Small chip and sensor labs keep telling us the same thing: they want to cut 200 mm wafers into dies in-house, in small batches, and an automatic line is out of reach. I'd like us to build them a hand-loaded precision dicing saw, about 120 a year. One operator loads a taped wafer on its frame, lines it up and gets it back dry. A wafer with 5 mm dies should take under ten minutes at a 50 mm/s feed, with every cut within 10 microns of its place. Work is up to 3 mm thick and has to be cut right through, but never through the 80 micron tape under it. Reckon with 20 N on the blade.

It must take what the labs already have. Their hub blades are 55.56 mm across with a 19.05 mm bore, 40 microns thick, and run at up to 45,000 rpm. Their film frames are 296 mm outside, 276 across the flats and 1.2 thick. There's one 220 V single-phase 16 A outlet, dry air at 5 to 6 bar, pure cutting water, chilled water, a 32 mm drain pipe and a plant exhaust. The bay is 1.1 m wide, 1.1 m deep and 2.3 m high, and its floor takes 700 kg. The room stays between 20 and 25 °C and holds within a degree, but pumps next door shake the floor at 50 Hz. Nobody may reach a turning blade, even in a power cut, and neither lost air nor a water leak may wreck the machine.

Build cost has to stay under 45,000 euros. We're a small machine builder, so no injection moulds, and the smallest hole we can drill is 0.4 mm.

The designer's answer:

**What the cut asks for**

A 200 mm wafer with 5 mm dies has about 41 streets each way, so 82 passes. A pass needs the wafer's width plus room for the blade to come down beside it: 225 mm. At 50 mm/s that is 4.5 s. Returning at the same speed would take the wafer to nearly 14 minutes. Returning at 400 mm/s takes 0.6 s, and with 1 s for lifting and stepping the total is 82 x 6.1 s, or 8.3 minutes. The feed axis (X) therefore gets a servo and a 10 mm lead screw. It travels 345 mm: 225 to cut and 120 to bring the wafer out to the operator.

The stepping axis (Y) travels 210 mm, 5 beyond the wafer on each side. The depth axis (Z) travels 30 mm.

**Which part moves which way**

Stacking both level axes under the wafer would need a sealed opening in the wet floor for two directions. I move only the table in X, through one slot closed by two bellows. The spindle does the stepping and the depth.

A bridge over the table could carry it, but its rails would hang above the spray and the operator's hands. Instead an iron column stands behind the chamber on the left. The spindle reaches forward through the rear wall, and rails, screws and motors of Y and Z stay dry. The price is a 297 mm overhang. A 20 N cut bends the barrel by 20 x 297³ / (3 x 193,000 x 450,000), about 2 microns.

Bed and column are ribbed grey iron castings. A solid block of the bed's 660 x 732 x 135 mm would weigh 470 kg, two thirds of what the floor takes.

The bed stands on four rubber mounts that sink 1.5 mm under it, which puts its bounce near 13 Hz. Without damping, about 7% of a 50 Hz floor movement passes. Four snubbers limit the float to 1.5 mm each way and lock the bed for transport.

**A 40 micron blade at 45,000 rpm**

Ball bearings are cheaper, but their run-out and wear go straight into the kerf. I use air bearings: two 32 mm journals with a 12 micron film and a double thrust face. Their 40 orifices are 0.4 mm, our smallest drill. We make the spindle ourselves, to keep the cost of a bought one out of the machine. The motor gives 0.29 N m, which is 1.5 kW at 50,000 rpm.

Air bearings must not lose air while turning. A check valve and a 10 L reservoir stand ahead of them, and below 4.2 bar a switch makes the inverter brake. I estimate 30 L/min and a 6 s stop, so braking uses 3 L of free air and drops the reservoir by 0.3 bar.

**Getting the barrel down beside the work**

The barrel's radius is 32 mm and the blade's only 27.8, so a round barrel would hit the wafer first. Its underside is milled flat 22 mm below the axis. The lowest part over the work that doesn't turn is then the edge nozzle, 4.8 mm above a new blade's lowest point.

**Finding the tape and the street**

The blade runs 0.05 mm above the chuck, 0.03 into the tape. Blades wear, so a fixed zero won't hold. The air film insulates the shaft: one brush puts a small voltage on it, a second reads it back, and the blade touching the chuck's rim gives the height.

A steel screw grows 2.4 microns over 210 mm for each kelvin, so 4 K of running warmth would use up the street tolerance. Y therefore reads a 0.1 micron linear scale.

The microscope sits on its own arm beside the spindle. Its 326 mm of ferritic 430 steel and 27 mm of aluminium housing grow 3.4 + 0.6, or 4.0 microns a kelvin to the lens. The spindle, part casing and part shaft, grows 3.9 to the blade, so the two drift together if they warm alike. The running shaft gets warmer, and adds 3.2 microns for each further kelvin.

**Holding and turning the wafer**

A grooved metal chuck would leave small dies unsupported over its grooves. A porous ceramic plate, 196 mm across, supports the tape evenly and at 70 kPa holds it with 2.1 kN. Eight magnets and four lever clamps hold the frame 5 mm lower, so that even the clamp screws stay 0.5 mm below the chuck's face. A direct-drive motor turns the chuck, with no gear backlash between the two sets of streets.

**Water, current and hands**

Beside the machine, an electrical cabinet would need at least 215 mm (170 for a drive, 45 for its plate). With the hose on one side and the drain on the other, the machine is already about 920 wide, so that would pass 1.1 m. The electrics go on a shelf behind the chamber, above the column, and valves and reservoir go below the bed. A floor pan holds 661 x 887 x 18.5 mm, about 11 L. A sensor in it shuts both water inlets.

The chamber is welded 304. Two polycarbonate covers slide past each other, and each leaves 360 mm for the 296 mm frame. Springs shoot their locks and solenoids draw them, only at spindle standstill. A power cut leaves the covers locked.

**Sixteen amps and 45,000 euros**

The spindle's inverter draws 8 A, X and the chuck 2.8 A each, and the controls 0.7. Servos on Y and Z as well would make 19.9 A. Two steppers on a 48 V supply draw 1.3 A together, which gives 15.6 A and costs less.

Inverter and servo drives are rated at 230 V, though, and for the same power at 220 V the sum would be 16.2 A. I therefore set the inverter's power limit so that it never draws more than 8 A from the mains. That costs about 4% of its peak power and leaves 15.9 A.

**What the shop makes, and how**

- Frames: sawn S235 tube, welded. The upper frame bolts on after the bed is in.
- Skin, chamber and brackets: laser-cut, bent sheet, mostly 1.5 and 2 mm. The skin is powder coated, the chamber passivated.
- Bed and column: cast with 1 to 1.5 degrees of draft and 4 mm of stock, then rough milled, stress relieved, finished and scraped.
- Spindle: turned, hardened and ground shaft in bronze bearings, which are finished in line once they are in the casing.
- Covers and tracks: bent polycarbonate sheet and milled acetal, so no moulds.
- Bought: rails, ball screws, motors, drives, scale, camera, valves, bellows, locks, switches.

**Order of assembly**

Weld the stand, then lower in the bed with table, column and slides. Bolt on the top frame and slide in the wet chamber. Fit bellows and chuck, then pass spindle and microscope arm through the wall's wipers. Add guard, flange and blade. Fit valves, shelf and electrics, then covers and console, and connect hoses and wires as their ends come in. Add doors, roof and supplies, leak-test, and close with the last panels. Then calibrate and cut a trial wafer.

**Check against the brief**

- Bay: met. About 920 wide with the hose, 986 deep, 2,037 high with the light tower.
- 700 kg: about 580 kg dry by estimate; to be weighed.
- Ten minutes: met by calculation, 8.3, without loading and alignment, for which 1.7 minutes are left.
- 10 microns: to be tested. The scale lies about 230 mm above the cut, so 5 arcseconds of pitch already cost 5.6 microns. Before release, Y must be mapped at the blade's height and the warm shaft's drift worked out.
- Through the work, not the tape: to be tested. Under 20 N the barrel's bend takes 2 of the 30 microns that the blade goes into the tape. The touch reading is the only guard, because a new blade meets the chuck after 27.2 mm and the limit switch trips at 29.2. The control must refuse to cut without a fresh reading, which the model doesn't show yet.
- 3 mm work: missed with a hub blade as drawn. Its own hub is 54 mm across, so a new blade cuts only about 0.75 mm deep. The flange, 49 across, would leave room for 3.2 with a blade that stands out further. Before release, thick work needs a second blade, its hub no wider than the flange and its rim thicker than 40 microns; how thick is for a blade maker to work out. Only (55.56 - 49) / 2 - 3.03 = 0.25 mm is then left for clearance and wear: will the labs accept such a blade, and its wider cut? The model doesn't have it yet.
- Blades and frames: both fit. The blade seat is 19.04, and the open clamps leave 280 for the frame's 276.
- 45,000 rpm: to be tested. I estimate the rotor's first critical speed at 61,000. The overhung barrel sways near 23,700 and 27,900 rpm, and the inverter has to run through both without dwelling. Whether the labs can do without speeds within 5% of these must be asked.
- Outlet: not shown, with only 0.1 A to spare; to be tested with everything running. At 220 V and full load the inverter, held to its limit, the two servo drives and the rest draw 8 + 5.9 + 2.0 = 15.9 A. That takes the power factor of the 24 V and 48 V supplies as near 1: both need correction to match, or the inverter's limit must come down.
- Air supply: to be tested. At 5 bar I estimate about 4.5 in the reservoir, only 0.3 above the switch. If that trips in use, the air unit and check valve must be replaced by ones that lose less pressure.
- Drain: met, the socket takes 32 mm pipe.
- Waters and exhaust: drawn with 10 and 6 mm tube fittings and a 68 mm exhaust spigot. The labs' pressures, flows and duct size are still to be asked.
- Dry wafer, floor vibration, lost air and leak shut-off: to be tested.
- Turning blade: covered by the locks; to be tested with the mains pulled.
- Cost: not costed. Quotes and shop hours must be summed against the 45,000 before release. The steppers, our own spindle, tube frames and mould-free plastics serve it.

design.py (build123d, millimetres) builds the pieces and their assembly, and ends with product, the parts list, where each made piece names the folder of its shop programs. Its other words: bodies: what moves as one, the first standing still; joins: how the copies of a body hold; joints: a tree, each at 0 in the pose drawn; stops: copies that meet at the end of a range; loops: pins that close a linkage; couples: gears, screws, belts and cables; springs: their two ends; order: each copy with the way it comes from, and how far; show: about six seconds of the product at work; along: threaded on before the wire is fixed; slings: cloth or cord fast to two bodies; yearly: how many are made in a year; spec: the ratings, loads, sizes and flows of such a product; drives: what moves each axis; tools: tool points with their payload; unit: two parts of one bought reducer or screw; harnesses: wires and cables with their ends, holds and runs, cut to length; tolerances: datums, sizes and fits that matter, by piece. Part 1 of 11:

FILE: design.py
"""Precision dicing saw for 200 mm wafers: one air-bearing spindle, loaded by hand."""
import math
from collections import Counter
from functools import cache

from build123d import *


LEFT, RIGHT, FRONT, REAR, DOWN, UP = (-1, 0, 0), (1, 0, 0), (0, -1, 0), (0, 1, 0), (0, 0, -1), (0, 0, 1)
BOTH = (-1, 1)
CUT = Mode.SUBTRACT
PITCH = {3: 0.5, 4: 0.7, 5: 0.8, 6: 1, 8: 1.25, 10: 1.5, 12: 1.75, 16: 2}
CLEAR = {3: 3.4, 4: 4.5, 5: 5.5, 6: 6.6, 8: 9, 10: 11, 12: 13.5}
COUNTERBORE = {3: 6.5, 4: 8, 5: 10, 6: 11, 8: 15, 10: 18, 12: 20}
CLINCH_HOLE, RIVET_NUTS = 5.4, {5: (7, 9, 10), 6: (9, 11, 11)}  # a countersunk rivet nut's hole, head, and length once set
PORT_G18, PORT_G14 = 9.73, 13.16  # G1/8 and G1/4

# ---- Cabinet: x = 0 is its middle, y = 0 the sill's face
WIDTH, DEPTH, HEIGHT = 810, 960, 1700
SIDE = WIDTH / 2
SHEET, THICK_SHEET = 1.5, 2
SKIRT_Z, DECK_Z, SILL_Z, KNEE_Z, CHEEK_Z = 92, 800, 922, 1072, 1271
FRONT_Y, FRONT_RETURN, SEAM_Y, TOWER_FACE_Y = 8, 42.5, 52.5, 385
PANEL_RETURN, PANEL_WRAP = 20, 43
PANEL_PLAY, PANEL_HOLE = 2.5, 7  # side panels and bulkhead clear the welded frames, and are packed with spacers to suit
CHEEK_W, CHEEK_Y, CHEEK_TOP_Y = 24, 16, 122
SERVICE_Z = 300  # top of the plate that takes the supplies
VENT_Y, VENT_Z, VENT_PITCH, VENT_COUNT, VENT_HOLE = 616, 1578, 10, 14, 5
LATCH_YS, LATCH_Z, LATCH_W, LATCH_H, LATCH_RISE = (478, 868), 1462, 30, 88, 28
PEG_YS, PEG_D, PEG_L, PEG_HOLE, PEG_LEAD = (480, 900), 12, 28, 13, 2
TOWER_X, TOWER_Y, TOWER_D, TOWER_BASE, TOWER_LENS, TOWER_RING, TOWER_CAP = 335, 493, 48, 128, 60, 7, 15
LENS_ZS = [TOWER_BASE + k * (TOWER_LENS + TOWER_RING) for k in range(3)]
EXHAUST_Y, EXHAUST_Z, EXHAUST_HOLE, EXHAUST_D = 712, 271, 84, 63
DRAIN_Y, DRAIN_Z, DRAIN_D = 33, 414, 32
DRAIN_PIPE_L, DRAIN_ELBOW_S, DRAIN_TAIL, DRAIN_BEND = 100, 120, 60, 150
LIMITER_D, HOSE_GRIP = 7, 0.4  # steel sleeves in the drain block; how far hoses stretch on their spigots
UNION_Y, UNION_Z = 258, 574
GUN_X, GUN_Y, GUN_Z = 422, 188, 936
HOOK_Y, HOOK_Z, HOOK_W, HOOK_T, HOOK_OUT, HOOK_TOP = 174, 1049, 14, 2.5, 29, 1092
COIL_R, COIL_TUBE, COIL_BEND, COIL_TOP, COIL_KNEE = 21, 6, 50, (436, 184, 862), (437, 207, 654)
SUPPLY_XS, SUPPLY_Z, GLAND_X = (-250, -190, -130, -70), 240, 250  # air, cutting water, cooling in and out
ISOLATOR_X, ISOLATOR_Z = 250, 1400
FLOW_X, FLOW_L, FLOW_W, FLOW_SOCKET, FLOW_HOLES = 50, 60, 28, 32, ((-12, -7), (12, 7))  # the flow switches
INLET_BODY, INLET_L, INLET_HOLES, INLET_COIL = 34, 44, ((-12, -12), (12, 12)), (26, 50, 24)  # the two waters' inlet valves; the coil's diameter, top and place
CONDENSATE_X, CONDENSATE_Z, COLLECTOR_L, COLLECTOR_PITCH = -228, 198, 50, 13

# ---- Console
CONSOLE_Y, CONSOLE_Z, CONSOLE_TOP, CONSOLE_BEVEL = 293, 1281, 1698, 24
CONSOLE_FOOT_Y, CONSOLE_FOOT_D, CONSOLE_FOOT_H = 328, 12, CONSOLE_Z - CHEEK_Z
SCREEN_Z, BEZEL_W, BEZEL_H, BEZEL_T, GLASS_W, GLASS_H = 1475, 404, 314, 8, 316, 236
SCREEN_W, SCREEN_H, SCREEN_DEEP = 384, 294, 50
GAUGE_X, GAUGE_ZS, GAUGE_D, DIAL_D, DIAL_SWEEP = -305, (1593, 1507), 48, 41, 270
DIAL_WS, POINTER_WS, WINDOW_WS, ARBOR_D, TICK_W, TICK_DEPTH, READINGS = (0.5, 1), (1.5, 2.5), (3, 5), 1.5, 0.5, 0.2, (0.6, 1)  # 6 bar, and no vacuum
METER_XS, METER_Z, METER_W, METER_H, METER_DEEP, METER_SCREW_Z = (-314, -290), 1373, 23, 104, 24, 1459
SWITCH_X, STOP_Z, KEY_Z, SWITCH_HOLE, STOP_TRAVEL = 290, 1540, 1440, 22.3, 5

# ---- Frames
TUBE, DECK_TUBE, TOP_TUBE, TUBE_WALL, TUBE_CORNER, FOOT_PLATE = 50, 30, 30, 3, 4.5, 12
FRAME_X, FRAME_Y0, FRAME_Y1 = SIDE - PANEL_RETURN, SEAM_Y + SHEET + PANEL_PLAY, DEPTH - SHEET
PLATE_Z = SKIRT_Z + SHEET
FRAME_Z = PLATE_Z + FOOT_PLATE
POST_X, POST_YS = FRAME_X - TUBE / 2, (FRAME_Y0 + TUBE / 2, FRAME_Y1 - TUBE / 2)
PAN_Z, BEARER_Z, SHELF_Z, LATCH_RAIL_Z, ROOF_Z = FRAME_Z + TUBE, 540, 1290, 1430, HEIGHT - SHEET
PAN_TOP, SHELF_TOP = PAN_Z + SHEET, SHELF_Z + THICK_SHEET
PAN_W, PAN_YS, PAN_H, PAN_WASHER_T = 2 * (FRAME_X - TUBE - 3 - SHEET), (FRAME_Y0 + 6, FRAME_Y1 - 6), 20, 1  # it holds 11 L
PAN_DRAIN, PAN_SOCKET_L, LEAK_SPOT, LEAK_SIZE = (0, 800), 11, (-70, 860), (36, 20, 10)
SHELF_LEDGE_XS, ANGLE_W, ANGLE_T, ANGLE_L, ANGLE_HOLE = (-100, 88), 30, 4, 40, 22  # angles on the ties carry the shelf beside the computer, and both ends of the gear plate
WALL_Y = 420  # dry face of the wet chamber's rear wall
TOP_POST_X, TOP_POST_YS = FRAME_X - TOP_TUBE / 2, (WALL_Y + TOP_TUBE / 2, FRAME_Y1 - TOP_TUBE / 2)
TOP_RAIL_HOLES, CAM_DEPTH = (520, 690, 860), PANEL_RETURN + TOP_TUBE
FOOT_X, FOOT_YS, FOOT_D = 362, (92, 900), 80
STEM_HOLE, STEM_HOLE_S = 20, FOOT_YS[1] - FRAME_Y0 - TUBE  # the floor rail passes the rear foot's stem
CASTOR_X, CASTOR_YS, CASTOR_D, CASTOR_W, CASTOR_TRAIL, CASTOR_LIFT = 228, (111, 890), 65, 46, 25, 1
MOUNT_X, MOUNT_YS, MOUNT_D, MOUNT_H = 280, (210, 820), 75, 38.5  # under the bed's weight; free, the mounts are 40 high
MOUNT_SEAT_T, MOUNT_SHIM = 10, 1.5  # each shim is chosen, 1 to 2 thick, to level the bed
SNUB_SPOT, SNUB_D, SNUB_STUD, SNUB_SHANK, SNUB_THREAD, SNUB_PLAY = (30, -44), 22, 15, 32, 24, 1.5  # the bed floats so far each way; for transport the nuts draw it down onto its seats

# ---- Axes. Along each, u runs toward the motor from the fixed bearing, v across, w up from the rails' seat
X_TRAVEL, Y_TRAVEL, Z_TRAVEL, THETA_RANGE = 345, 210, 30, (-100, 280)
X_LEAD, Y_LEAD, Z_LEAD = 10, 5, 5
X_THREAD, Y_THREAD, Z_THREAD = 420, 290, 100
X_RAIL, Y_RAIL, Z_RAIL = 560, 430, 220
X_GAUGE, Y_GAUGE, Z_GAUGE = 90, 82, 65  # screw to rail
X_STRIDE, Y_STRIDE, Z_STRIDE = 55, 65, 45  # carriage's middle to block
RAIL_W, RAIL_H, RAIL_PITCH, GUIDE_H, BLOCK_HOLES = 20, 17.5, 60, 30, (36, 32)
SCREW_D, SCREW_W, CHANNEL_V, CHANNEL_W = 16, -5, 36, -37
NUT_U, HOUSING_L, HOUSING_V, NUT_CIRCLE, GREASE_V, GREASE_D = -20, 40, 32, 38, 20, 4.5
GREASE_PORT_U, GREASE_SEAL, GREASE_SEAL_H, GREASE_DUCTS = -32, (4, 2), 1.6, (2.5, 3.5)  # the two front Y blocks are greased through their carriage, from its top and its underside
SERVO_U, STEPPER_U, COUPLING_U = 95, 86, 38
SERVO_SQUARE, STEPPER_SQUARE = 70 / math.sqrt(2), 47.14
SERVO_PILOT, STEPPER_PILOT, SUPPORT_SEAT = 50, 38.1, 36  # 60 mm servo flange, NEMA 23, FK12
BUFFER_D, BUFFER_H, STOP_V, STOP_W, STOP_L, DOG_L = 15, 10, 48, 14, 35, 30
SENSOR_W, SENSOR_GAP, SENSOR_HOLE, SENSOR_SHIFT, BLOCK_L, BLOCK_W = 12, 2, 12, 4, 50.5, 44  # a limit sensor is set along its slot, either way
OVERRUN, Z_OVERRUN = 2, 0.8  # from limit to buffer. Z trips 29.2 down; a new blade meets the chuck at 27.2, a worn one at 27.9
BED_X, BED_Y0, BED_Y1, BED_Z0, BED_Z, BED_WALL, BED_RIB, PAD = 330, 148, 880, BEARER_Z + MOUNT_SEAT_T + MOUNT_SHIM + MOUNT_H, 725, 20, 14, 5
COLUMN_X, COLUMN_Y0, COLUMN_Y1, COLUMN_TOP, COLUMN_TOE, COLUMN_FOOT = -242, 424, BED_Y1, 1195, -150, 25
COLUMN_DOWELS, EYE_BOLT = ((-172, 520), (-172, 780)), (-290, 650)
DRAFT, POCKET_DRAFT, CAST_FILLET, CAST_STOCK, SPOT_FACE, DUCT_HOLE = 1, 1.5, 6, 4, 3, 120
RAIL_LEDGE, BLOCK_LEDGE, LEDGE_W = 3.5, 5, 8  # datum edges of each master rail and of its blocks
SADDLE_Y, SADDLE_Z, SADDLE_W, SADDLE_T = 740, 1030, 210, 52  # the Y carriage
SADDLE_BACK = COLUMN_X + GUIDE_H
SADDLE_FACE = SADDLE_BACK + SADDLE_T
SADDLE_TOP = SADDLE_Z + Z_RAIL / 2
SLIDE_W, SLIDE_H, SLIDE_T = 190, 170, 20  # the Z carriage
SLIDE_Z, SLIDE_BACK = SADDLE_Z + Z_TRAVEL / 2, SADDLE_FACE + GUIDE_H
SLIDE_FACE = SLIDE_BACK + SLIDE_T
READER_Y, SCALE_Z = 805, 1160
TABLE_T, TABLE_L = 25, 248  # the X carriage
TABLE_Z = BED_Z + GUIDE_H + TABLE_T
TABLE_FRONT, VACUUM_X, VACUUM_DEPTH, GALLERY_D = X_GAUGE + 24, -89, 14, 4.2  # galleries have the core size of their M5 plugs
X_CHAIN_SIZE, Y_CHAIN_SIZE, CHAIN_R = (15, 30, 19, 41, 26), (25, 77, 35, 93, 46), 75  # inside height and width, outside height and width, pitch
X_CHAIN_Y, X_CHAIN_ENDS, X_CHAIN_LOOP = 113, (40, 222), 248  # mouths of the fixed and the moving end, middle of the loop
Y_CHAIN_X, Y_CHAIN_ENDS, Y_CHAIN_LOOP = 160, (710, 815), 664
X_COMB, Y_COMB = (36, 4.5, 3, (-9, 9)), (80, 7.5, 5, (-36, -12, 12, 36))  # width, height, and the width and places of the pegs
COMB_PITCH, COMB_SLOT, CHAIN_BRACKET_T, X_CHAIN_STUD, Y_CHAIN_STUD = 12, (7, 5), 1, 6, 8
BOOM_T, BOOM_H, BOOM_PLATE, BOOM_PLATE_W, PILLAR_D, PILLAR_YS = 20, 40, 3, 120, 25, (745, 805)
Y_CHAIN_Z = SADDLE_TOP - BOOM_H - BOOM_PLATE - CHAIN_BRACKET_T - 2 * CHAIN_R - Y_CHAIN_SIZE[2]

# ---- Chuck
CHUCK_X, CHUCK_Y, CHUCK_Z = 175, 250, 943
CHUCK_D, POROUS_D, POROUS_T, BOSS_D = 210, 196, 6, 60  # wafer chuck 200
RING_D, RING_BORE, RING_Z, SEAT_Z = 300, 222, 938, 921  # takes film frame 200
BODY_D, BODY_FLANGE_T, CHUCK_SEAL, CHUCK_SEAL_GROOVE = 216, 6, (66, 2), (3, 1.5)  # the frame table's screws clamp the chuck's flange to its support
RING_DRAINS, RING_DRAIN_L, RING_DRAIN_W, RING_DRAIN_DEPTH = (120, 6, 45), 36, 12, 3  # radius, number and first angle
FRAME_MAGNETS, FRAME_MAGNET_D, FRAME_MAGNET_H, FRAME_MAGNET_DEPTH = [(134, 90 * k + 45 + s * 10) for k in range(4) for s in BOTH], 12, 5, 5.1  # 15 N each draw the frame down against 40 N of tape
FRAME_PINS, FILM_FRAME_T, CLAMP_R = ((-60.4, 131), (63.5, 131)), 1.2, 144.5  # film frame 200, 276 across its flats
CLAMP_L, CLAMP_W = 14, 9  # turned aside, the fingers leave 280 between them
CLAMP_SWING, LEVER_L, LEVER_DROP = 90, 13.8, 14  # the thumb lever hangs beside the frame table, whose rim stops it both shut and open
CLAMP_H, CLAMP_PIVOT, WAVE_DS, WAVE_T, WAVE_H = FILM_FRAME_T + 1, 4, (4.2, 7), 0.1, 0.8
CLAMP_GAP, CLAMP_LEAD = FILM_FRAME_T - 0.2, 0.4  # the frame lifts the finger against its wave washer
THETA_D, THETA_H, ROTOR_D, CHUCK_PIN_R = 150, 100, 110, 80
THETA_TURN, GROOVE_DS, GROOVE_W, GROOVE_DEPTH = 225, (40, 75, 110, 145, 180), 4, 2
HUB_D, SKIRT_DS, SKIRT_FOOT, SUPPORT_D, SUPPORT_T = 116, (140, 148), 15, 250, 12
THETA_DOWELS, CHUCK_BRUSH_R, CHUCK_BRUSH_TURN = (130, 2, 150), 82, -35  # circle, number and first angle of the dowels that centre the motor
STEM_D, STEM_BORE, STEM_FLATS, STEM_SEAL_Z, STEM_SLOT_Z, STEM_TOP = 10, 10.5, 8, 12, 24, 34  # the rotary union's stem floats in the chuck support
ROTOR_Z = TABLE_Z + THETA_H

# ---- Wet chamber
CHAMBER_X = SIDE - CHEEK_W - SHEET
TRAY_Y, TRAY_RIM, CEILING_Z, TRAY_FALL, UPSTAND_Y, UPSTAND_Z = 84, 900, 1250, 0.75, 13.5, 918  # the floor falls, in degrees, toward the drain's side
GUTTER_XS, GUTTER_Z, GUTTER_W, GUTTER_H, GUTTER_WEEPS = (-130, 128), 890, 14, 22, (-20, 40, 100)
TRACK_BACK, TRACK_WEEPS, WEEP_W, WEEP_Z = 53, (-280, -170, -60, 60, 170, 280), 6, 908
SLOT_V, COAMING_Z, RUNNER_Z, RUNNER_W, RUNNER_H = 95, 858, 860, 5, 9  # the folds of the bellows settle on the runners, and its flanges pass 5 over them
BELLOWS_W, BELLOWS_H, BELLOWS_Z, BELLOWS_FOLD, BELLOWS_FOLDS, BELLOWS_SHUT, HOOD_X = 250, 60, 825, 20, 14, 65, 100
BELLOWS_FLANGE, BELLOWS_COLLAR, STRIP_W, STRIP_T, STRIP_HOLES = 3, 6, 17, 5, ((-116, 12), (-70, 50), (70, 50), (116, 12))
HOOD_LIP, HOOD_UPSTAND = 14, 10
SLOT_X0, SLOT_X1 = CHUCK_X - HOOD_X - BELLOWS_SHUT - X_TRAVEL, CHUCK_X + HOOD_X + BELLOWS_SHUT
SUMP_X, SUMP_Y, MIST_X, MIST_Z, DUCT_X, DUCT_Y = -305, 128, -100, 855, 205, 590
PARTITION_X, PARTITION_Z = 14, 982
RINSE_Y, RINSE_Z, RINSE_REACH, RINSE_DROP = 140, 1192, 200, 98
CURTAIN_D, CURTAIN_WALL, CURTAIN_YS, CURTAIN_PITCH, JET_D = 8, 1.5, (56, 396, 445), 20, 1
CURTAIN_INLET_X, RINSE_INLET_X = 50, 90  # where they pass the rear wall
COVER_T, COVER_LAP, COVER_FOOT, COVER_BACK, GROOVE_PLAY = 5, 10, 911, 315, 0.3
OUTER_COVER, INNER_COVER = (22, 1070, 126, 1270), (42, 1068, 142, 1260)  # face y, knee z, ridge y, top z
TRACK_Y, TRACK_W, TRACK_H = 295, 36, 25
BEAD_T, BEAD_H, BEAD_XS, BEAD_Z = 3, 5, (-5, 375), COVER_FOOT + 1  # along each cover's foot
KEEPER_XS, KEEPER_W, KEEPER_HOLES = (22, 378), 14, (35, 145, 255, 365)  # the keepers lie over the beads, so that the covers lift 0.5 at most
KEEPER_Y, KEEPER_Z = (OUTER_COVER[0] + COVER_T + INNER_COVER[0]) / 2, BEAD_Z + BEAD_H + 0.5
CATCH_X, CATCH_Y, CATCH_D, CATCH_L = 368, 302, 4, 14  # a shut cover hooks behind a pin in the upper track, and can't be pulled off its lock
LOCK_US, LOCK_W, LOCK_DEEP, LOCK_HOLES, LOCK_GROMMET_X = (2, 62), 19, 26, (24, 54), 105  # the covers' locks lie behind the upper track
BOLT_SPOT, BOLT_D, BOLT_ENDS, BOLT_STROKE = (10, 5), 5, (-15, 23), 8
HANDLE_X, HANDLE_Z, HANDLE_L, HANDLE_W, HANDLE_H = 372, 1168, 80, 40, 26
HANDLE_FOOT = 18
COVER_TRAVEL = HANDLE_X - THICK_SHEET - COVER_LAP
REED_D, REED_L, REED_X, DOOR_SWITCH_Z, DOOR_SWITCH_OUT, DOOR_MAGNET_D, MAGNET_D, MAGNET_Y = 8, 41, 290, 1100, 5, 15, 6, COVER_BACK - 7
SHIELD_XS, SHIELD_ZS, SHIELD_T, SHIELD_PLAY, GUIDE_T = (-108, 106), (931, 1145), 3, 2.5, 10  # the shield floats sideways with the sprung bed
WIPER_LIP, WIPER_W, WIPER_T, PIPE_WIPER_HOLE = 3, 5.5, 1.5, 14

# ---- Spindle and head. Stations run rearward from the blade
BLADE_X, BLADE_Y, BLADE_Z = -60, CHUCK_Y + Y_TRAVEL / 2, CHUCK_Z + 25 + Z_TRAVEL
BLADE_D, BLADE_BORE, HUB_T = 55.56, 19.05, 4.5  # hub blade
CUT_STROKE = round(BLADE_Z - BLADE_D / 2 - CHUCK_Z - 0.05, 2)  # through the wafer and 0.03 into its tape
BARREL_R, BARREL_FLAT, BLOCK = 32, 22, 84
NOSE_S, BARREL_S, BLOCK_S, THRUST_S, COLLAR_S, JACKET_S, STATOR_S, TAIL_S = 20, 25, 283, 300, 310, 328, 338, 400
# Each journal gives 23 N a micron at rest and 65 at 50000 rpm (53 at 4.2 bar, where the air switch trips): with barrel and guard, the rotor's first critical speed is 61000 rpm (58000).
# The barrel itself sways at 23700 and 27900 rpm, by 2 microns at the blade and 0.2 across the film when balanced to G0.4; the inverter runs through both and never dwells within 5% of them
JOURNAL_D, NECK_D, BUSH_D, BUSH_L, BUSH_GROOVE, AIR_GAP = 32, 24, 38, 60, 1, 0.012
BUSH_S, JOURNAL_JETS, NOSE_BORE, NOSE_SPIGOT, NOSE_SPIGOT_DS = 39, 6, 16.4, 6, (33, BUSH_D - 0.03)
SHAFT_SS, TAIL_D, HOLD_D, HOLD_FLATS, HOLD_L = (-24, 380), 15, 6.8, 5.5, 5
RELIEF_L, RELIEF_D, RELIEF_DEPTH, RELIEF_PLUG, RELIEF_TURN = 5, 2.5, 3.5, 3, 22.5  # the exhaust between the rear journal and the thrust face
SHANK_L = BUSH_L + RELIEF_L - (COLLAR_S - THRUST_S)
MOTOR_BORE, COLLAR_D, COLLAR_T, THRUST_BORE, THRUST_GAP, PLENUM_D, PLENUM_DEPTH, INLET_W = 66, 50, 8, 35, 0.015, 53, 3, 4
STATOR_D, STATOR_L, WINDING_END, MAGNET_RING_D, ROTOR_SEAT, CAP_T = 56, 30, 9, 24, 16, 20
BRUSH_D, BRUSH_HOLDER, BRUSH_R, BRUSH_WELL_D, BRUSH_WELL_BORE, BRUSH_WELL_S, DUST_VENT, SOCKET_H = 3, 6, 4.5, 22, 15.5, 373, (0, 5), 14
GALLERY_R, FEED_D, THRUST_JETS, AIR_PORT_S = 24, 60, 42, COLLAR_S + COLLAR_T / 2
COOLANT_X, COOLANT_Y, COOLANT_SS, CROSSOVER_Y, TRANSFER_Y, PLUG_SEAT_Y, PLUG_SEAT_D = 23.5, 10, (42, 291), 31, -30, 17.5, 6.5  # four water galleries in the barrel's wall
JACKET_SS, JACKET_GROOVE, PLUG_L, PLUG_THREAD, GALLERY_PAST, DRILL_PAST = (348, 376), 16, 6, 9, 2.5, 4.5
BORE_RECESSES = ((75, 4, 8), (68, 13, 2))  # diameter, width and ramp: the jacket's seal passes the water holes without touching their edges
FEED_SS, SEAL_SS, SEAL_BORE, SEAL_CORD = (BUSH_S + BUSH_L / 2, THRUST_S - SHANK_L + BUSH_L / 2), (JACKET_S + 6, TAIL_S - 11), 62, 2
ORIFICE, SPOKE_D, SPOKE_DEPTH, CAP_SPIGOT, CAP_GAP = 0.4, 2, 4, 3, 0.2  # the orifice is the smallest drill
CAP_PORTS = ((16, (0, -20)), (12, (0, 19)), (PORT_G18, (20, 0)))  # motor socket, Hall sensor socket, spent air
GUARD_S0, GUARD_S1, GUARD_R, PIVOT_Z, PIVOT_SLOT, GUARD_SWING = -13, 12, 31, 42, 1.5, 60
SPRING_PINS, SPRING_S, SPRING_D, SPRING_WIRE = ((-37, 24), (24, PIVOT_Z)), -21, 8, 1  # past centre, it holds the guard both shut and open
NOZZLE_X, NOZZLE_S, NOZZLE_Z, NOZZLE_D, NOZZLE_WALL, NOZZLE_L, NOZZLE_FLAT = 35, 8.5, -20.5, 4, 0.5, 55, 3
FEED_X, FEED_Z, FEED_PIPE_D, FEED_BORE, FEED_THREAD, FEED_SOCKET, PIPE_HEAD_T = 18, 52, 10, 6, 10, 11, 24
BREAKAGE_TILT, BREAKAGE_SEAT, BREAKAGE_LOCK, HOLDER_D, HOLDER_RS, PRONG_D, PRONG_S = 30, 50, 41, 12, (32, 60), 2.5, 3
HOLDER_FLAT, HOLDER_FLAT_R, HOLDER_NECK = 0.6, 35, (43.5, 45)
SCOPE_X, SCOPE_Z0, SCOPE_Z1, SCOPE_W, ARM, ARM_BORE = 70, 986, 1170, 54, 40, 16
CAMERA_Z = 149
HANGER_Z, HANGER_T, HANGER_YS = BLADE_Z + BLOCK / 2, 20, (652, 764)
ARM_Z = HANGER_Z + HANGER_T + ARM / 2
HANGER_BACK, HANGER_DOWELS = 12, ((32, 82), (80, 36))
FEED_L = HANGER_YS[0] - BLADE_Y - NOSE_S - PIPE_HEAD_T + FEED_SOCKET - 1  # of both pipes, ahead of the hanger
FEED_TAIL, FEED_HOLE = HANGER_YS[1] - HANGER_YS[0] + 22, 10.2  # the water's pipe goes on right through the hanger

# ---- Electrics and valves
GEAR_X, GEAR_YS, GEAR_TOP, DRIVE_Z, DUCT_Z, DIN_Z = 100, (460, 920), 1660, 1565, 1452, 1368
STAY_X, STAY_W, STAY_LEG, STAY_HOLE = 72, 30, 36, 24
SPLASH_X, SPLASH_YS, SPLASH_TOP, SPLASH_FOOT, SPLASH_BACK, SPLASH_ROOF = -218, (298, 562), 1475, 20, 128, 108
DUCT_L, DUCT_W, DUCT_H, DUCT_WALL = 430, 30, 80, 1.5
VALVE_Y, VALVE_XS, VALVE_TOP = 260, (-180, 260), 460
MANIFOLD_L, MANIFOLD_VS, MANIFOLD_T, GALLERY_W, OUTLET_V, NIPPLE_HEX = 232, (-28, 14), 45, 30, -14, 6  # u along the gallery, v up, w out from the plate
GUN_U, BEARING_U, GAUGE_U, AIR_SWITCH_U, VACUUM_U, SUCTION_U = 26, 48, 70, 37, 190, 212
CURTAIN_U, PURGE_U, EJECTOR_U, RELEASE_U = VALVE_US = (94, 118, 142, 166)
BACK_PORTS = ((GUN_U, 0), (BEARING_U, 0), (GAUGE_U, 0), (CURTAIN_U, OUTLET_V), (PURGE_U, OUTLET_V), (VACUUM_U, OUTLET_V))
AIR_GALLERY, VACUUM_GALLERY, PASSAGE_D, PORT_DEPTH = 11, 7, 4.5, 10
RESTRICTED_US, RESTRICTOR_BORES, RESTRICTOR_D, RESTRICTOR_L = (CURTAIN_U, RELEASE_U), (1, 0.4), 6, 5  # 50 L/min to the curtain, 8 to release the work
WATER_BLOCK_L, WATER_VALVE_US = 100, (38, 74)
AIR_BOWLS, TRAP_BOWL, BOWL_DRAIN_L, FINAL_FILTER_D, FINAL_FILTER_L = ((-26, -88), (26, -88)), (0, -85), 16, 30, 56
TANK_D, TANK_L, TANK_H, TANK_FEET, TANK_BOSS, TANK_SWITCH_H = 206, 368, 150, (224, 180), 10, 45  # 10 L: it carries the spindle's bearings for 60 s, and braking takes 6
RESISTOR_SIZE, RESISTOR_HOLES = (60, 165, 30), ((-20, -76), (20, 76))
BOARD_W, BOARD_H, BOARD_T, BOARD_CORNER, BOARD_Z, STANDOFF_H = 200, 120, 1.6, 3, 1520, 10
BOARD_HOLES, HOST_PLUG = [(u, v) for u in (-94, 0, 94) for v in (-54, 54)], (10, 40)
FEED, GND = "+24V_IO", "GND"
BOARD_PLUGS = {
    "J1": ((-78, 44), ["+24V", GND, FEED, "SAFE"]),
    "J2": ((-42, 44), [FEED, "GREEN", "AMBER", "RED", "BUZZER", FEED, GND]),
    "J3": ((60, 44), ["EMITTER", GND, "+5V", "BLADE", "BRUSH1", "BRUSH2"]),
    "J4": ((-58, -44), [FEED, "X_HOME", GND, FEED, "X_END", GND, FEED, "PRESSURE", GND, FEED, "VACUUM", GND, FEED, "WATER", FEED, "RINSE"]),
    "J5": ((-2, -44), [FEED, "CURTAIN", FEED, "PURGE", FEED, "EJECTOR", FEED, "RELEASE"]),
    "J6": ((52, -44), ["SAFE", "BRAKE", FEED, "Y_HOME", GND, FEED, "Y_END", GND, FEED, "Z_HOME", GND, FEED, "Z_END", GND]),
    "J7": ((81, 44), [FEED, "LIGHT"]),
    "J8": ((-88, -14, 90), ["SAFE", "DRY", GND, "DRY", GND, "DRY", GND, FEED, "FLOW"]),
}
CABLEWAY, CABLEWAYS = (100, 90), ((285, 870), (-10, 870), (-295, 505))  # in the shelf: power, signals, hoses
RISER_LANES, RISER_ROWS, LANE_PITCH = (220, 250, 280, 310), (500, 660, 830, 960, 1090, 1190), 30  # hoses, signals, drives, mains
TIE_MOUNT_W, TIE_MOUNT_H, TERMINAL_W, BRUSH_H, SWITCH_BLOCK_W = 20, 5, 6.2, 13, 44
EAR_L, SOCKET_DEPTH, ENTRY_D, ENTRY_PITCH, ENTRY_ROWS, ENTRY_W, SAFE_STOP_W = 13, 8, 4.5, 6.5, ((14, 3), (-11, 4)), 30, 52
STUD_FLANGE, EARTH_STUD_L, BED_STUD_DEPTH, LUG_T, LOCK_WASHER_T = 5, 14, 8, 1, 0.6


def place(origin, z=UP, x=None):
    """A place with its z along a way; y points up where z lies level."""
    return Location(Plane(origin, x_dir=x or (RIGHT if z in (UP, DOWN) else Vector(UP).cross(Vector(z))), z_dir=z))


def point(at, *local):
    return tuple((at * Pos(*local)).position)


def heading(at, way):
    return tuple(round(v, 9) + 0 for v in (at * Pos(*way)).position - at.position)


def corners(a, b, middle=(0, 0)):
    return [(middle[0] + i * a / 2, middle[1] + j * b / 2) for i in BOTH for j in BOTH]


def circle_of(d, count, start=0):
    return [(d / 2 * math.cos(t), d / 2 * math.sin(t)) for t in (math.radians(start + 360 * k / count) for k in range(count))]


def oblong(a, b):
    return [(a[0], b[0]), (a[1], b[0]), (a[1], b[1]), (a[0], b[1])]


def span(size, middle=0):
    return middle - size / 2, middle + size / 2


def chain_studs(size):
    """The two fastenings at an end of a drag chain, from its mouth."""
    _, inside_w, _, _, pitch = size
    return [(pitch / 2, s * (inside_w / 2 - 4.5)) for s in BOTH]


def rail_holes(length):
    count = (length - 14) // RAIL_PITCH + 1
    return [(k - (count - 1) / 2) * RAIL_PITCH for k in range(count)]


# ---- Places
POSTS = [Pos(s * POST_X, y, FRAME_Z) * Rot(0, 0, turn) for y, turn in zip(POST_YS, (0, 180)) for s in BOTH]
FLOOR_RAILS, MIDDLE_RAILS, DECK_RAILS = ([place((s * POST_X, FRAME_Y0 + TUBE, z), REAR) for s in BOTH] for z in (PAN_Z - TUBE / 2, BEARER_Z - TUBE / 2, DECK_Z - DECK_TUBE / 2))
FLOOR_TIES, DECK_TIES = ([place((TUBE - FRAME_X, y, z), RIGHT) for y in POST_YS] for z in (PAN_Z - TUBE / 2, DECK_Z - DECK_TUBE / 2))
BEARERS = [place((TUBE - FRAME_X, y, BEARER_Z - TUBE / 2), RIGHT) for y in MOUNT_YS]
FRONT_PLATES, REAR_PLATES = ([Pos(s * FOOT_X, y, PLATE_Z + FOOT_PLATE / 2) * Rot(0, 90 - 90 * s, 0) for s in BOTH] for y in FOOT_YS)
FEET = [Pos(s * FOOT_X, y, 0) for y in FOOT_YS for s in BOTH]
CASTORS = [Pos(s * CASTOR_X, y, PLATE_Z) * Rot(0, 0, turn) for y, turn in zip(CASTOR_YS, (0, 180)) for s in BOTH]
MOUNTS = [Pos(s * MOUNT_X, y, BED_Z0 - MOUNT_H) for y in MOUNT_YS for s in BOTH]
MOUNT_SEATS = [place((s * MOUNT_X, y, BEARER_Z + MOUNT_SEAT_T / 2), (0, 0, -s * t), (s, 0, 0)) for y, t in zip(MOUNT_YS, BOTH) for s in BOTH]
SNUBBERS = [Pos(*point(at, *SNUB_SPOT, 0)[:2], BED_Z0) for at in MOUNT_SEATS]
TOP_POSTS = [Pos(s * TOP_POST_X, y, DECK_Z) * Rot(0, 0, turn) for y, turn in zip(TOP_POST_YS, (0, 180)) for s in BOTH]
SOLE_RAILS, TOP_RAILS = ([place((s * TOP_POST_X, WALL_Y + TOP_TUBE, z - TOP_TUBE / 2), REAR) for z in zs for s in BOTH] for zs in ([DECK_Z + TOP_TUBE], [SHELF_Z, LATCH_RAIL_Z, ROOF_Z]))
TOP_TIES = [place((TOP_TUBE - FRAME_X, y, z - TOP_TUBE / 2), RIGHT) for z in (SHELF_Z, ROOF_Z) for y in TOP_POST_YS]

FRONT_PANEL, SILL, ROOF = Pos(0, FRONT_Y, SKIRT_Z), Pos(0, 0, DECK_Z), Pos(0, TOWER_FACE_Y, ROOF_Z)
SIDE_PANEL, DOOR, CHEEK = ({s: Pos(s * SIDE, y, z) for s in BOTH} for y, z in ((SEAM_Y, SKIRT_Z), (TOWER_FACE_Y, DECK_Z), (0, DECK_Z)))
SERVICE_PLATE, LOWER_REAR, MIDDLE_REAR, UPPER_REAR = (Pos(0, FRAME_Y1, z) for z in (SKIRT_Z, SERVICE_Z, DECK_Z, SHELF_Z - TOP_TUBE / 2))
FLOOR_PAN, SHELF, BULKHEAD = Pos(0, DEPTH / 2, PAN_Z), Pos(0, TOP_RAIL_HOLES[1], SHELF_Z), Pos(0, TOWER_FACE_Y, CONSOLE_Z)
LATCHES = [place((s * SIDE, y, LATCH_Z), (s, 0, 0)) for s in BOTH for y in LATCH_YS]
DOOR_PEGS = [place((s * (SIDE - SHEET), y, DECK_Z + TOP_TUBE / 2), (-s, 0, 0)) for s in BOTH for y in PEG_YS]
PANEL_STUDS = [place((s * 300, 32, DECK_Z + SHEET), DOWN) for s in BOTH]
CONSOLE = Pos(0, CONSOLE_Y, CONSOLE_Z)
SCREEN, STOP, KEY = (place((x, CONSOLE_Y, z), FRONT) for x, z in ((0, SCREEN_Z), (SWITCH_X, STOP_Z), (SWITCH_X, KEY_Z)))
KEY_RING, SPARE_KEY = KEY * place((0, -3, 41.5), RIGHT, REAR), KEY * Pos(0, -12.8, 41.5)
SCREEN_CLAMPS = [SCREEN * Rot(0, 0, turn) * Pos(SCREEN_W / 2 - 12, s * 100, -SCREEN_DEEP) for turn in (0, 180) for s in BOTH]
GAUGES = [place((GAUGE_X, CONSOLE_Y, z), FRONT) for z in GAUGE_ZS]
POINTERS = [at * Rot(0, 0, DIAL_SWEEP * (0.5 - reading)) for at, reading in zip(GAUGES, READINGS)]
CONSOLE_FEET = [Pos(s * (SIDE - CHEEK_W / 2), CONSOLE_FOOT_Y, CONSOLE_Z) for s in BOTH]
METERS = [place((x, CONSOLE_Y, METER_Z), FRONT) for x in METER_XS]
METER_BRACKET = Pos(GAUGE_X, CONSOLE_Y + SHEET, METER_SCREW_Z)
TOWER, GUN, HOOK = Pos(TOWER_X, TOWER_Y, HEIGHT), Pos(GUN_X, GUN_Y, GUN_Z), Pos(SIDE, HOOK_Y, HOOK_Z)
LENSES, LENS_TOPS = ([TOWER * Pos(0, 0, z + rise) for z in LENS_ZS] for rise in (0, TOWER_LENS))
GUN_UNION = place((SIDE, UNION_Y, UNION_Z), RIGHT)
SUPPLIES = [place((x, DEPTH, SUPPLY_Z), REAR) for x in SUPPLY_XS]
INLET_VALVES = [place((x, FRAME_Y1, SUPPLY_Z), FRONT) for x in SUPPLY_XS[1:3]]
WATER_ENTRY, COOLING_ENTRY = ([at * place((0, 0, 0), DOWN), at * Pos(0, 0, INLET_L)] for at in INLET_VALVES)  # outside, inside
CONDENSATE = place((CONDENSATE_X, DEPTH, CONDENSATE_Z), REAR)
PAN_SOCKET, LEAK_SENSOR = place((*PAN_DRAIN, PAN_Z), DOWN), Pos(*LEAK_SPOT, PAN_TOP)
GLAND, ISOLATOR = place((GLAND_X, DEPTH, SUPPLY_Z), REAR), place((ISOLATOR_X, DEPTH, ISOLATOR_Z), REAR)
FLOW_SWITCH = place((FLOW_X, FRAME_Y1, SUPPLY_Z), FRONT)
FLOW_ELBOWS = [FLOW_SWITCH * place((s * FLOW_L / 2, 0, FLOW_W / 2), (s, 0, 0), UP) for s in BOTH]  # outlet, inlet
BEHIND_SHEET = place((0, 0, -SHEET), DOWN)
EXHAUST, EXHAUST_BRACKET = place((FRAME_X - 6, EXHAUST_Y, EXHAUST_Z), RIGHT), Pos(FRAME_X - 6, EXHAUST_Y, PAN_Z)
DRAIN, DRAIN_BLOCK = place((-SIDE, DRAIN_Y, DRAIN_Z), LEFT), Pos(12 - POST_X, DRAIN_Y, DRAIN_Z)

BED, COLUMN = Pos(0, CHUCK_Y, BED_Z), Pos(COLUMN_X, COLUMN_Y0, BED_Z)
X_AXIS = place((CHUCK_X - 60, CHUCK_Y, BED_Z))
Y_AXIS = place((COLUMN_X, SADDLE_Y + HOUSING_L, SADDLE_Z), RIGHT, REAR)
Z_AXIS = place((SADDLE_FACE, SADDLE_Y, SADDLE_Z + 30), RIGHT, UP)
AXES = (X_AXIS, Y_AXIS, Z_AXIS)
ON_SCREW = place((0, 0, SCREW_W), RIGHT)
TABLE, SADDLE, SLIDE = Pos(CHUCK_X, CHUCK_Y, TABLE_Z), Pos(SADDLE_FACE, SADDLE_Y, SADDLE_Z), Pos(SLIDE_FACE, SADDLE_Y, SLIDE_Z)
X_RAILS = [place((0, CHUCK_Y + s * X_GAUGE, BED_Z)) for s in BOTH]
Y_RAILS = [place((COLUMN_X, COLUMN_Y0 + Y_RAIL / 2, SADDLE_Z + s * Y_GAUGE), RIGHT, REAR) for s in BOTH]
Z_RAILS = [place((SADDLE_FACE, SADDLE_Y + s * Z_GAUGE, SADDLE_Z), RIGHT, UP) for s in BOTH]
X_BLOCKS = [place((x, y, BED_Z), UP, RIGHT if x > CHUCK_X else LEFT) for x, y in corners(2 * X_STRIDE, 2 * X_GAUGE, (CHUCK_X, CHUCK_Y))]
Y_BLOCKS = [place((COLUMN_X, y, z), RIGHT, REAR) for y, z in corners(2 * Y_STRIDE, 2 * Y_GAUGE, (SADDLE_Y, SADDLE_Z))]
Z_BLOCKS = [place((SADDLE_FACE, y, z), RIGHT, UP if z > SLIDE_Z else DOWN) for z, y in corners(2 * Z_STRIDE, 2 * Z_GAUGE, (SLIDE_Z, SADDLE_Y))]
GREASE_PORTS = [at * Pos(GREASE_PORT_U, 0, GUIDE_H) for at in Y_BLOCKS[:2]]
GREASE_NIPPLES = [*[axis * place((NUT_U - HOUSING_L, GREASE_V, SCREW_W), LEFT) for axis in AXES],
                  *[SADDLE * place((-SADDLE_T / 2, GREASE_PORT_U - Y_STRIDE, s * Z_RAIL / 2), (0, 0, s)) for s in BOTH]]
FREE_ENDS = [axis * ON_SCREW * Pos(0, 0, -length) for axis, length in ((X_AXIS, X_THREAD), (Y_AXIS, Y_THREAD))]
MOTORS = [axis * place((u, 0, SCREW_W), LEFT, UP) for axis, u in zip(AXES, (SERVO_U, STEPPER_U, STEPPER_U))]
END_STOPS = [axis * Pos(u, STOP_V, 0) * Rot(0, 0, turn) for axis, travel in ((X_AXIS, X_TRAVEL), (Y_AXIS, Y_TRAVEL))
             for u, turn in ((NUT_U + BUFFER_H, 0), (NUT_U - DOG_L - travel - BUFFER_H, 180))]
Z_STOPS = [SADDLE * place((0, Z_GAUGE * -s, s * Z_RAIL / 2), (0, 0, s)) for s in (1, -1)]
BUFFERS = [at * place((0, 0, STOP_W), LEFT) for at in END_STOPS] + [at * place((GUIDE_H + SLIDE_T / 2, 0, 0), DOWN) for at in Z_STOPS]
LIMITS = [[axis * Pos(u, -side - SENSOR_GAP - SENSOR_W / 2, 0) for u in (home - OVERRUN, home - long - travel)] for axis, side, home, long, travel in (
    (X_AXIS, HOUSING_V, NUT_U, HOUSING_L, X_TRAVEL - OVERRUN), (Y_AXIS, HOUSING_V, NUT_U, HOUSING_L, Y_TRAVEL - OVERRUN),  # these see the nut housing, and Z's the guide blocks
    (Z_AXIS, Z_GAUGE + BLOCK_W / 2, SLIDE_Z - Z_AXIS.position.Z + Z_STRIDE + BLOCK_L / 2, 2 * Z_STRIDE + BLOCK_L, Z_TRAVEL - Z_OVERRUN))]
SCALE, READER = (place((COLUMN_X, y, SCALE_Z), RIGHT) for y in (READER_Y - Y_TRAVEL / 2, READER_Y))
READER_BRACKET = Pos(COLUMN_X + 18, READER_Y, SADDLE_TOP)
X_CHAIN, Y_CHAIN = Pos(X_CHAIN_LOOP, X_CHAIN_Y, BED_Z0), place((Y_CHAIN_X, Y_CHAIN_LOOP, Y_CHAIN_Z), UP, FRONT)
X_CHAIN_RUNS, Y_CHAIN_RUNS = ([abs(end - loop) for end in ends] for ends, loop in ((X_CHAIN_ENDS, X_CHAIN_LOOP), (Y_CHAIN_ENDS, Y_CHAIN_LOOP)))
X_CHAIN_ARM = Pos(X_CHAIN_ENDS[1], CHUCK_Y - TABLE_FRONT, BED_Z0 + 2 * CHAIN_R + X_CHAIN_SIZE[2] + CHAIN_BRACKET_T)
BOOM = Pos(SADDLE_BACK, SADDLE_Y + SADDLE_W / 2, SADDLE_TOP - BOOM_H)
Y_CHAIN_PLATE = Pos(Y_CHAIN_X, Y_CHAIN_ENDS[1], SADDLE_TOP - BOOM_H)
X_COMBS = [X_CHAIN * Pos(-X_CHAIN_RUNS[0] - 14, 0, 0), place((X_CHAIN_ENDS[1] - 8, X_CHAIN_Y, X_CHAIN_ARM.position.Z), DOWN, RIGHT)]
Y_COMBS = [Y_CHAIN * Pos(-Y_CHAIN_RUNS[0] - 13, 0, 0), Y_CHAIN_PLATE * place((0, 13, -BOOM_PLATE), DOWN, FRONT)]  # the second is cut in the plate
CHAIN_BRACKETS = [Pos(X_CHAIN_ENDS[1], X_CHAIN_Y, X_CHAIN_ARM.position.Z), Y_CHAIN_PLATE * place((0, 0, -BOOM_PLATE), UP, FRONT)]
CHAIN_NUTS = [at * Pos(*spot, grip) for at, size, grip in zip(CHAIN_BRACKETS, (X_CHAIN_SIZE, Y_CHAIN_SIZE), (THICK_SHEET, BOOM_PLATE)) for spot in chain_studs(size)]
PILLARS = [Pos(Y_CHAIN_X, y, BED_Z) for y in PILLAR_YS]
BED_STUD = place((Y_CHAIN_X, PILLAR_YS[1] + 35, BED_Z), UP, LEFT)
THETA = TABLE * Rot(0, 0, THETA_TURN)
BRUSH_BRACKET = TABLE * Rot(0, 0, CHUCK_BRUSH_TURN) * Pos(CHUCK_BRUSH_R, 0, 0)
CHUCK_BRUSH = BRUSH_BRACKET * place((0, 0, THETA_H), RIGHT)
VACUUM_ELBOW, VACUUM_PLUG = TABLE * place((VACUUM_X, 0, 0), UP, FRONT), TABLE * place((-TABLE_L / 2, 0, -VACUUM_DEPTH), LEFT)

ROTOR, SEAT = Pos(CHUCK_X, CHUCK_Y, ROTOR_Z), Pos(CHUCK_X, CHUCK_Y, SEAT_Z)
FRAME_TABLE = SEAT * Pos(0, 0, BODY_FLANGE_T)
MAGNET_SEATS = [Pos(CHUCK_X, CHUCK_Y, RING_Z - FRAME_MAGNET_DEPTH) * Rot(0, 0, turn) * Pos(radius, 0, 0) for radius, turn in FRAME_MAGNETS]
CLAMPS = [Pos(CHUCK_X, CHUCK_Y, RING_Z) * Rot(0, 0, 90 * k) * Pos(CLAMP_R, 0, 0) for k in range(4)]
HOOD = Pos(CHUCK_X, CHUCK_Y, BELLOWS_Z + BELLOWS_H + 3)
HOOD_ENDS = [TABLE * Rot(0, 0, turn) * Pos(HOOD_X, 0, 0) for turn in (180, 0)]
LEFT_BELLOWS, RIGHT_BELLOWS = (Pos(x, CHUCK_Y, BELLOWS_Z) for x in (SLOT_X0, CHUCK_X + HOOD_X))
STRIPS = [place((x, CHUCK_Y, BELLOWS_Z), way) * Pos(0, 0, BELLOWS_FLANGE) for x, way in ((SLOT_X0, RIGHT), (CHUCK_X - HOOD_X, LEFT), (CHUCK_X + HOOD_X, RIGHT), (SLOT_X1, LEFT))]
TRAY, REAR_WALL, PARTITION = Pos(0, CHUCK_Y, DECK_Z), Pos(0, WALL_Y, TRAY_RIM), Pos(PARTITION_X, WALL_Y, PARTITION_Z)
CHAMBER_SIDES = [Pos(x, WALL_Y, DECK_Z) for x in (-CHAMBER_X - SHEET, CHAMBER_X)]
COAMING_SIDES = [Pos(SLOT_X0, CHUCK_Y + s * (SLOT_V + THICK_SHEET / 2), DECK_Z) for s in BOTH]
COAMING_ENDS = [Pos(x, CHUCK_Y, DECK_Z) for x in (SLOT_X0 - THICK_SHEET, SLOT_X1)]
SUMP, MIST_PORT = place((SUMP_X, SUMP_Y, DECK_Z), DOWN), place((MIST_X, WALL_Y, MIST_Z), REAR)
BAFFLE = Pos(MIST_X, WALL_Y - SHEET, MIST_Z)
RINSE = place((PARTITION_X, RINSE_Y, RINSE_Z), LEFT)
CURTAIN = Pos(PARTITION_X + THICK_SHEET + CURTAIN_D / 2, CURTAIN_YS[0], PARTITION_Z + 5)
CURTAIN_UNION = place((CURTAIN_INLET_X, CURTAIN_YS[2], RINSE_Z), REAR)
WALL_GROMMETS = [place((x, WALL_Y, RINSE_Z), REAR) for x in (CURTAIN_INLET_X, RINSE_INLET_X)]
LOWER_TRACK, UPPER_TRACK = Pos(0, CHEEK_Y, TRAY_RIM), Pos(0, TRACK_Y, CEILING_Z)
COVER = {-1: Pos(0, INNER_COVER[0], COVER_FOOT), 1: Pos(0, OUTER_COVER[0], COVER_FOOT)}
BEADS = [Pos(s * sum(BEAD_XS) / 2, y, BEAD_Z) for s, y in zip(BOTH, (INNER_COVER[0] - BEAD_T, OUTER_COVER[0] + COVER_T))]
KEEPERS = [Pos(s * sum(KEEPER_XS) / 2, KEEPER_Y, KEEPER_Z) for s in BOTH]
CATCHES = [Pos(s * CATCH_X, CATCH_Y, z) for s, z in zip(BOTH, (CEILING_Z, CEILING_Z + TRACK_H - CATCH_L))]

HANDLES = [place((s * HANDLE_X, y + (ridge - y) * (HANDLE_Z - knee) / (top - knee), HANDLE_Z), (0, knee - top, ridge - y), (-s, 0, 0))
           for s, (y, knee, ridge, top) in zip(BOTH, (INNER_COVER, OUTER_COVER))]
COVER_SWITCHES = [place((s * REED_X, COVER_BACK + 2, line[3] - COVER_T / 2), FRONT) for s, line in zip(BOTH, (INNER_COVER, OUTER_COVER))]
COVER_LOCKS = [place((0, TRACK_Y + TRACK_W, CEILING_Z + TRACK_H / 2), FRONT, (s, 0, 0)) for s in BOTH]
LOCK_BOLTS = [at * Pos(*BOLT_SPOT) for at in COVER_LOCKS]
DOOR_SWITCHES = [place((s * (FRAME_X + DOOR_SWITCH_OUT), TOP_POST_YS[1], DOOR_SWITCH_Z), (s, 0, 0)) for s in BOTH]
COVER_MAGNETS = [Pos(at.position.X, MAGNET_Y, at.position.Z - COVER_T / 2) for at in COVER_SWITCHES]
DOOR_MAGNETS = [place((s * (SIDE - SHEET), TOP_POST_YS[1], DOOR_SWITCH_Z), (-s, 0, 0)) for s in BOTH]
SHIELD = place((BLADE_X, WALL_Y + 0.1, BLADE_Z), REAR)
SHIELD_GUIDES = [place((x, WALL_Y, (sum(SHIELD_ZS) - Z_TRAVEL) / 2), REAR, (s, 0, 0)) for x, s in zip(SHIELD_XS, BOTH)]

HEAD = Pos(BLADE_X, BLADE_Y, BLADE_Z)
SPINDLE = HEAD * place((0, 0, 0), REAR)
BRUSHES = [SPINDLE * Pos(s * BRUSH_R, 0, TAIL_S + CAP_T) for s in BOTH]
CAP_FITTINGS = [SPINDLE * Pos(*spot, TAIL_S + CAP_T) for _, spot in CAP_PORTS]
PORT_SPOTS = ((0, AIR_PORT_S), (-COOLANT_Y, COOLANT_SS[1]), (0, JACKET_SS[1]))  # air, cooling water in and out
SPINDLE_PORTS = [SPINDLE * place((-BLOCK / 2, *spot), LEFT) for spot in PORT_SPOTS]
FEED_PIPES = [place((BLADE_X + s * FEED_X, HANGER_YS[0], BLADE_Z + FEED_Z), FRONT) for s in BOTH]  # the blade sensor's leads, and the cutting water
FEED_INLET, FEED_OUTLET = place((BLADE_X + FEED_X, HANGER_YS[0] + FEED_TAIL, BLADE_Z + FEED_Z), REAR), HEAD * Pos(FEED_X, NOSE_S + 6.5, FEED_Z + 12)
FEED_SCREW = Pos(BLADE_X + FEED_X, HANGER_YS[0] + 12, BLADE_Z + FEED_Z + FEED_PIPE_D / 2 + 6)
NOZZLE_INLET = HEAD * place((NOZZLE_X, GUARD_S0, 1), FRONT, UP)
BREAKAGE = HEAD * Rot(0, -BREAKAGE_TILT, 0)
BREAKAGE_SCREW = BREAKAGE * place((0, HOLDER_FLAT - HOLDER_D / 2 - 6, BREAKAGE_LOCK), FRONT)
GALLERY_PLUGS = [SPINDLE * place(spot, way) * Pos(0, 0, -0.5) for spot, way in (
    *[((0, BARREL_R, s), REAR) for s in FEED_SS], *[((s * COOLANT_X, y, at), REAR) for y, at in zip((PLUG_SEAT_Y + 1.3, BLOCK / 2), COOLANT_SS) for s in BOTH],
    *[((*spot, BARREL_S), DOWN) for spot in corners(2 * COOLANT_X, 2 * COOLANT_Y)],
    ((BLOCK / 2, CROSSOVER_Y, COOLANT_SS[1]), RIGHT), ((COOLANT_X, -BLOCK / 2, COOLANT_SS[1]), FRONT), ((COOLANT_X, TRANSFER_Y, TAIL_S), UP))]
RELIEF_PLUGS = [SPINDLE * Rot(0, 0, RELIEF_TURN + turn) * place((FEED_D / 2 - 0.2, 0, COLLAR_S - RELIEF_DEPTH), RIGHT) for turn in (0, 180)]
PIVOT = HEAD * place((0, GUARD_S1, PIVOT_Z), FRONT)
GUARD_STOP = HEAD * Pos(0, 0, PIVOT_Z) * Rot(0, -GUARD_SWING, 0) * place((12, NOSE_S, 9), FRONT)
SPRING_POSTS = [HEAD * place((x, GUARD_S0, z), FRONT) for x, z in SPRING_PINS]
SPRING_ENDS = [Vector(point(HEAD, x, SPRING_S, z)) for x, z in SPRING_PINS]
SPRING_WAY = (SPRING_ENDS[1] - SPRING_ENDS[0]).normalized()
SPRING_L = (SPRING_ENDS[1] - SPRING_ENDS[0]).length - 3
SPRING = place(SPRING_ENDS[0] + SPRING_WAY * 1.5, tuple(SPRING_WAY), REAR)
HANGER, SCOPE, SCOPE_ARM = Pos(SLIDE_FACE, HANGER_YS[0], HANGER_Z), Pos(SCOPE_X, BLADE_Y, SCOPE_Z0), Pos(SCOPE_X, BLADE_Y + SCOPE_W / 2, ARM_Z)
ARM_GLAND, PURGE_ELBOW = place((SCOPE_X, HANGER_YS[1], ARM_Z), REAR), place((SCOPE_X, sum(HANGER_YS) / 2, ARM_Z + ARM / 2), UP, REAR)
LEAD_GLAND = place((BLADE_X - FEED_X, HANGER_YS[1], BLADE_Z + FEED_Z), REAR)

GEAR_PLATE, COMPUTER = Pos(GEAR_X, GEAR_YS[0], SHELF_TOP), Pos(-190, 690, SHELF_TOP)
SHELF_LEDGES = [place((x, y - s * TOP_TUBE / 2, SHELF_Z), (s, 0, 0), (0, -s, 0)) for y, s in zip(TOP_POST_YS, BOTH) for x in SHELF_LEDGE_XS]
STAYS = [place((STAY_X, y, ROOF_Z - TOP_TUBE), UP, way) for y, way in zip(GEAR_YS, (FRONT, REAR))]
SPLASH_HOOD = Pos(SPLASH_X, SPLASH_YS[1], SHELF_TOP)
GEAR_GROMMET = place((GEAR_X, 738, GEAR_TOP - 18), RIGHT)
INVERTER, MOTOR_SUPPLY, MAINS_FILTER = (place((GEAR_X, y, DRIVE_Z), RIGHT) for y in (525, 818, 880))
SERVO_DRIVES, STEPPER_DRIVES = ([place((GEAR_X, y, DRIVE_Z), RIGHT) for y in ys] for ys in ((612, 664), (715, 762)))
WIRE_DUCT, DIN_RAIL = (place((GEAR_X, sum(GEAR_YS) / 2, z), RIGHT) for z in (DUCT_Z, DIN_Z))
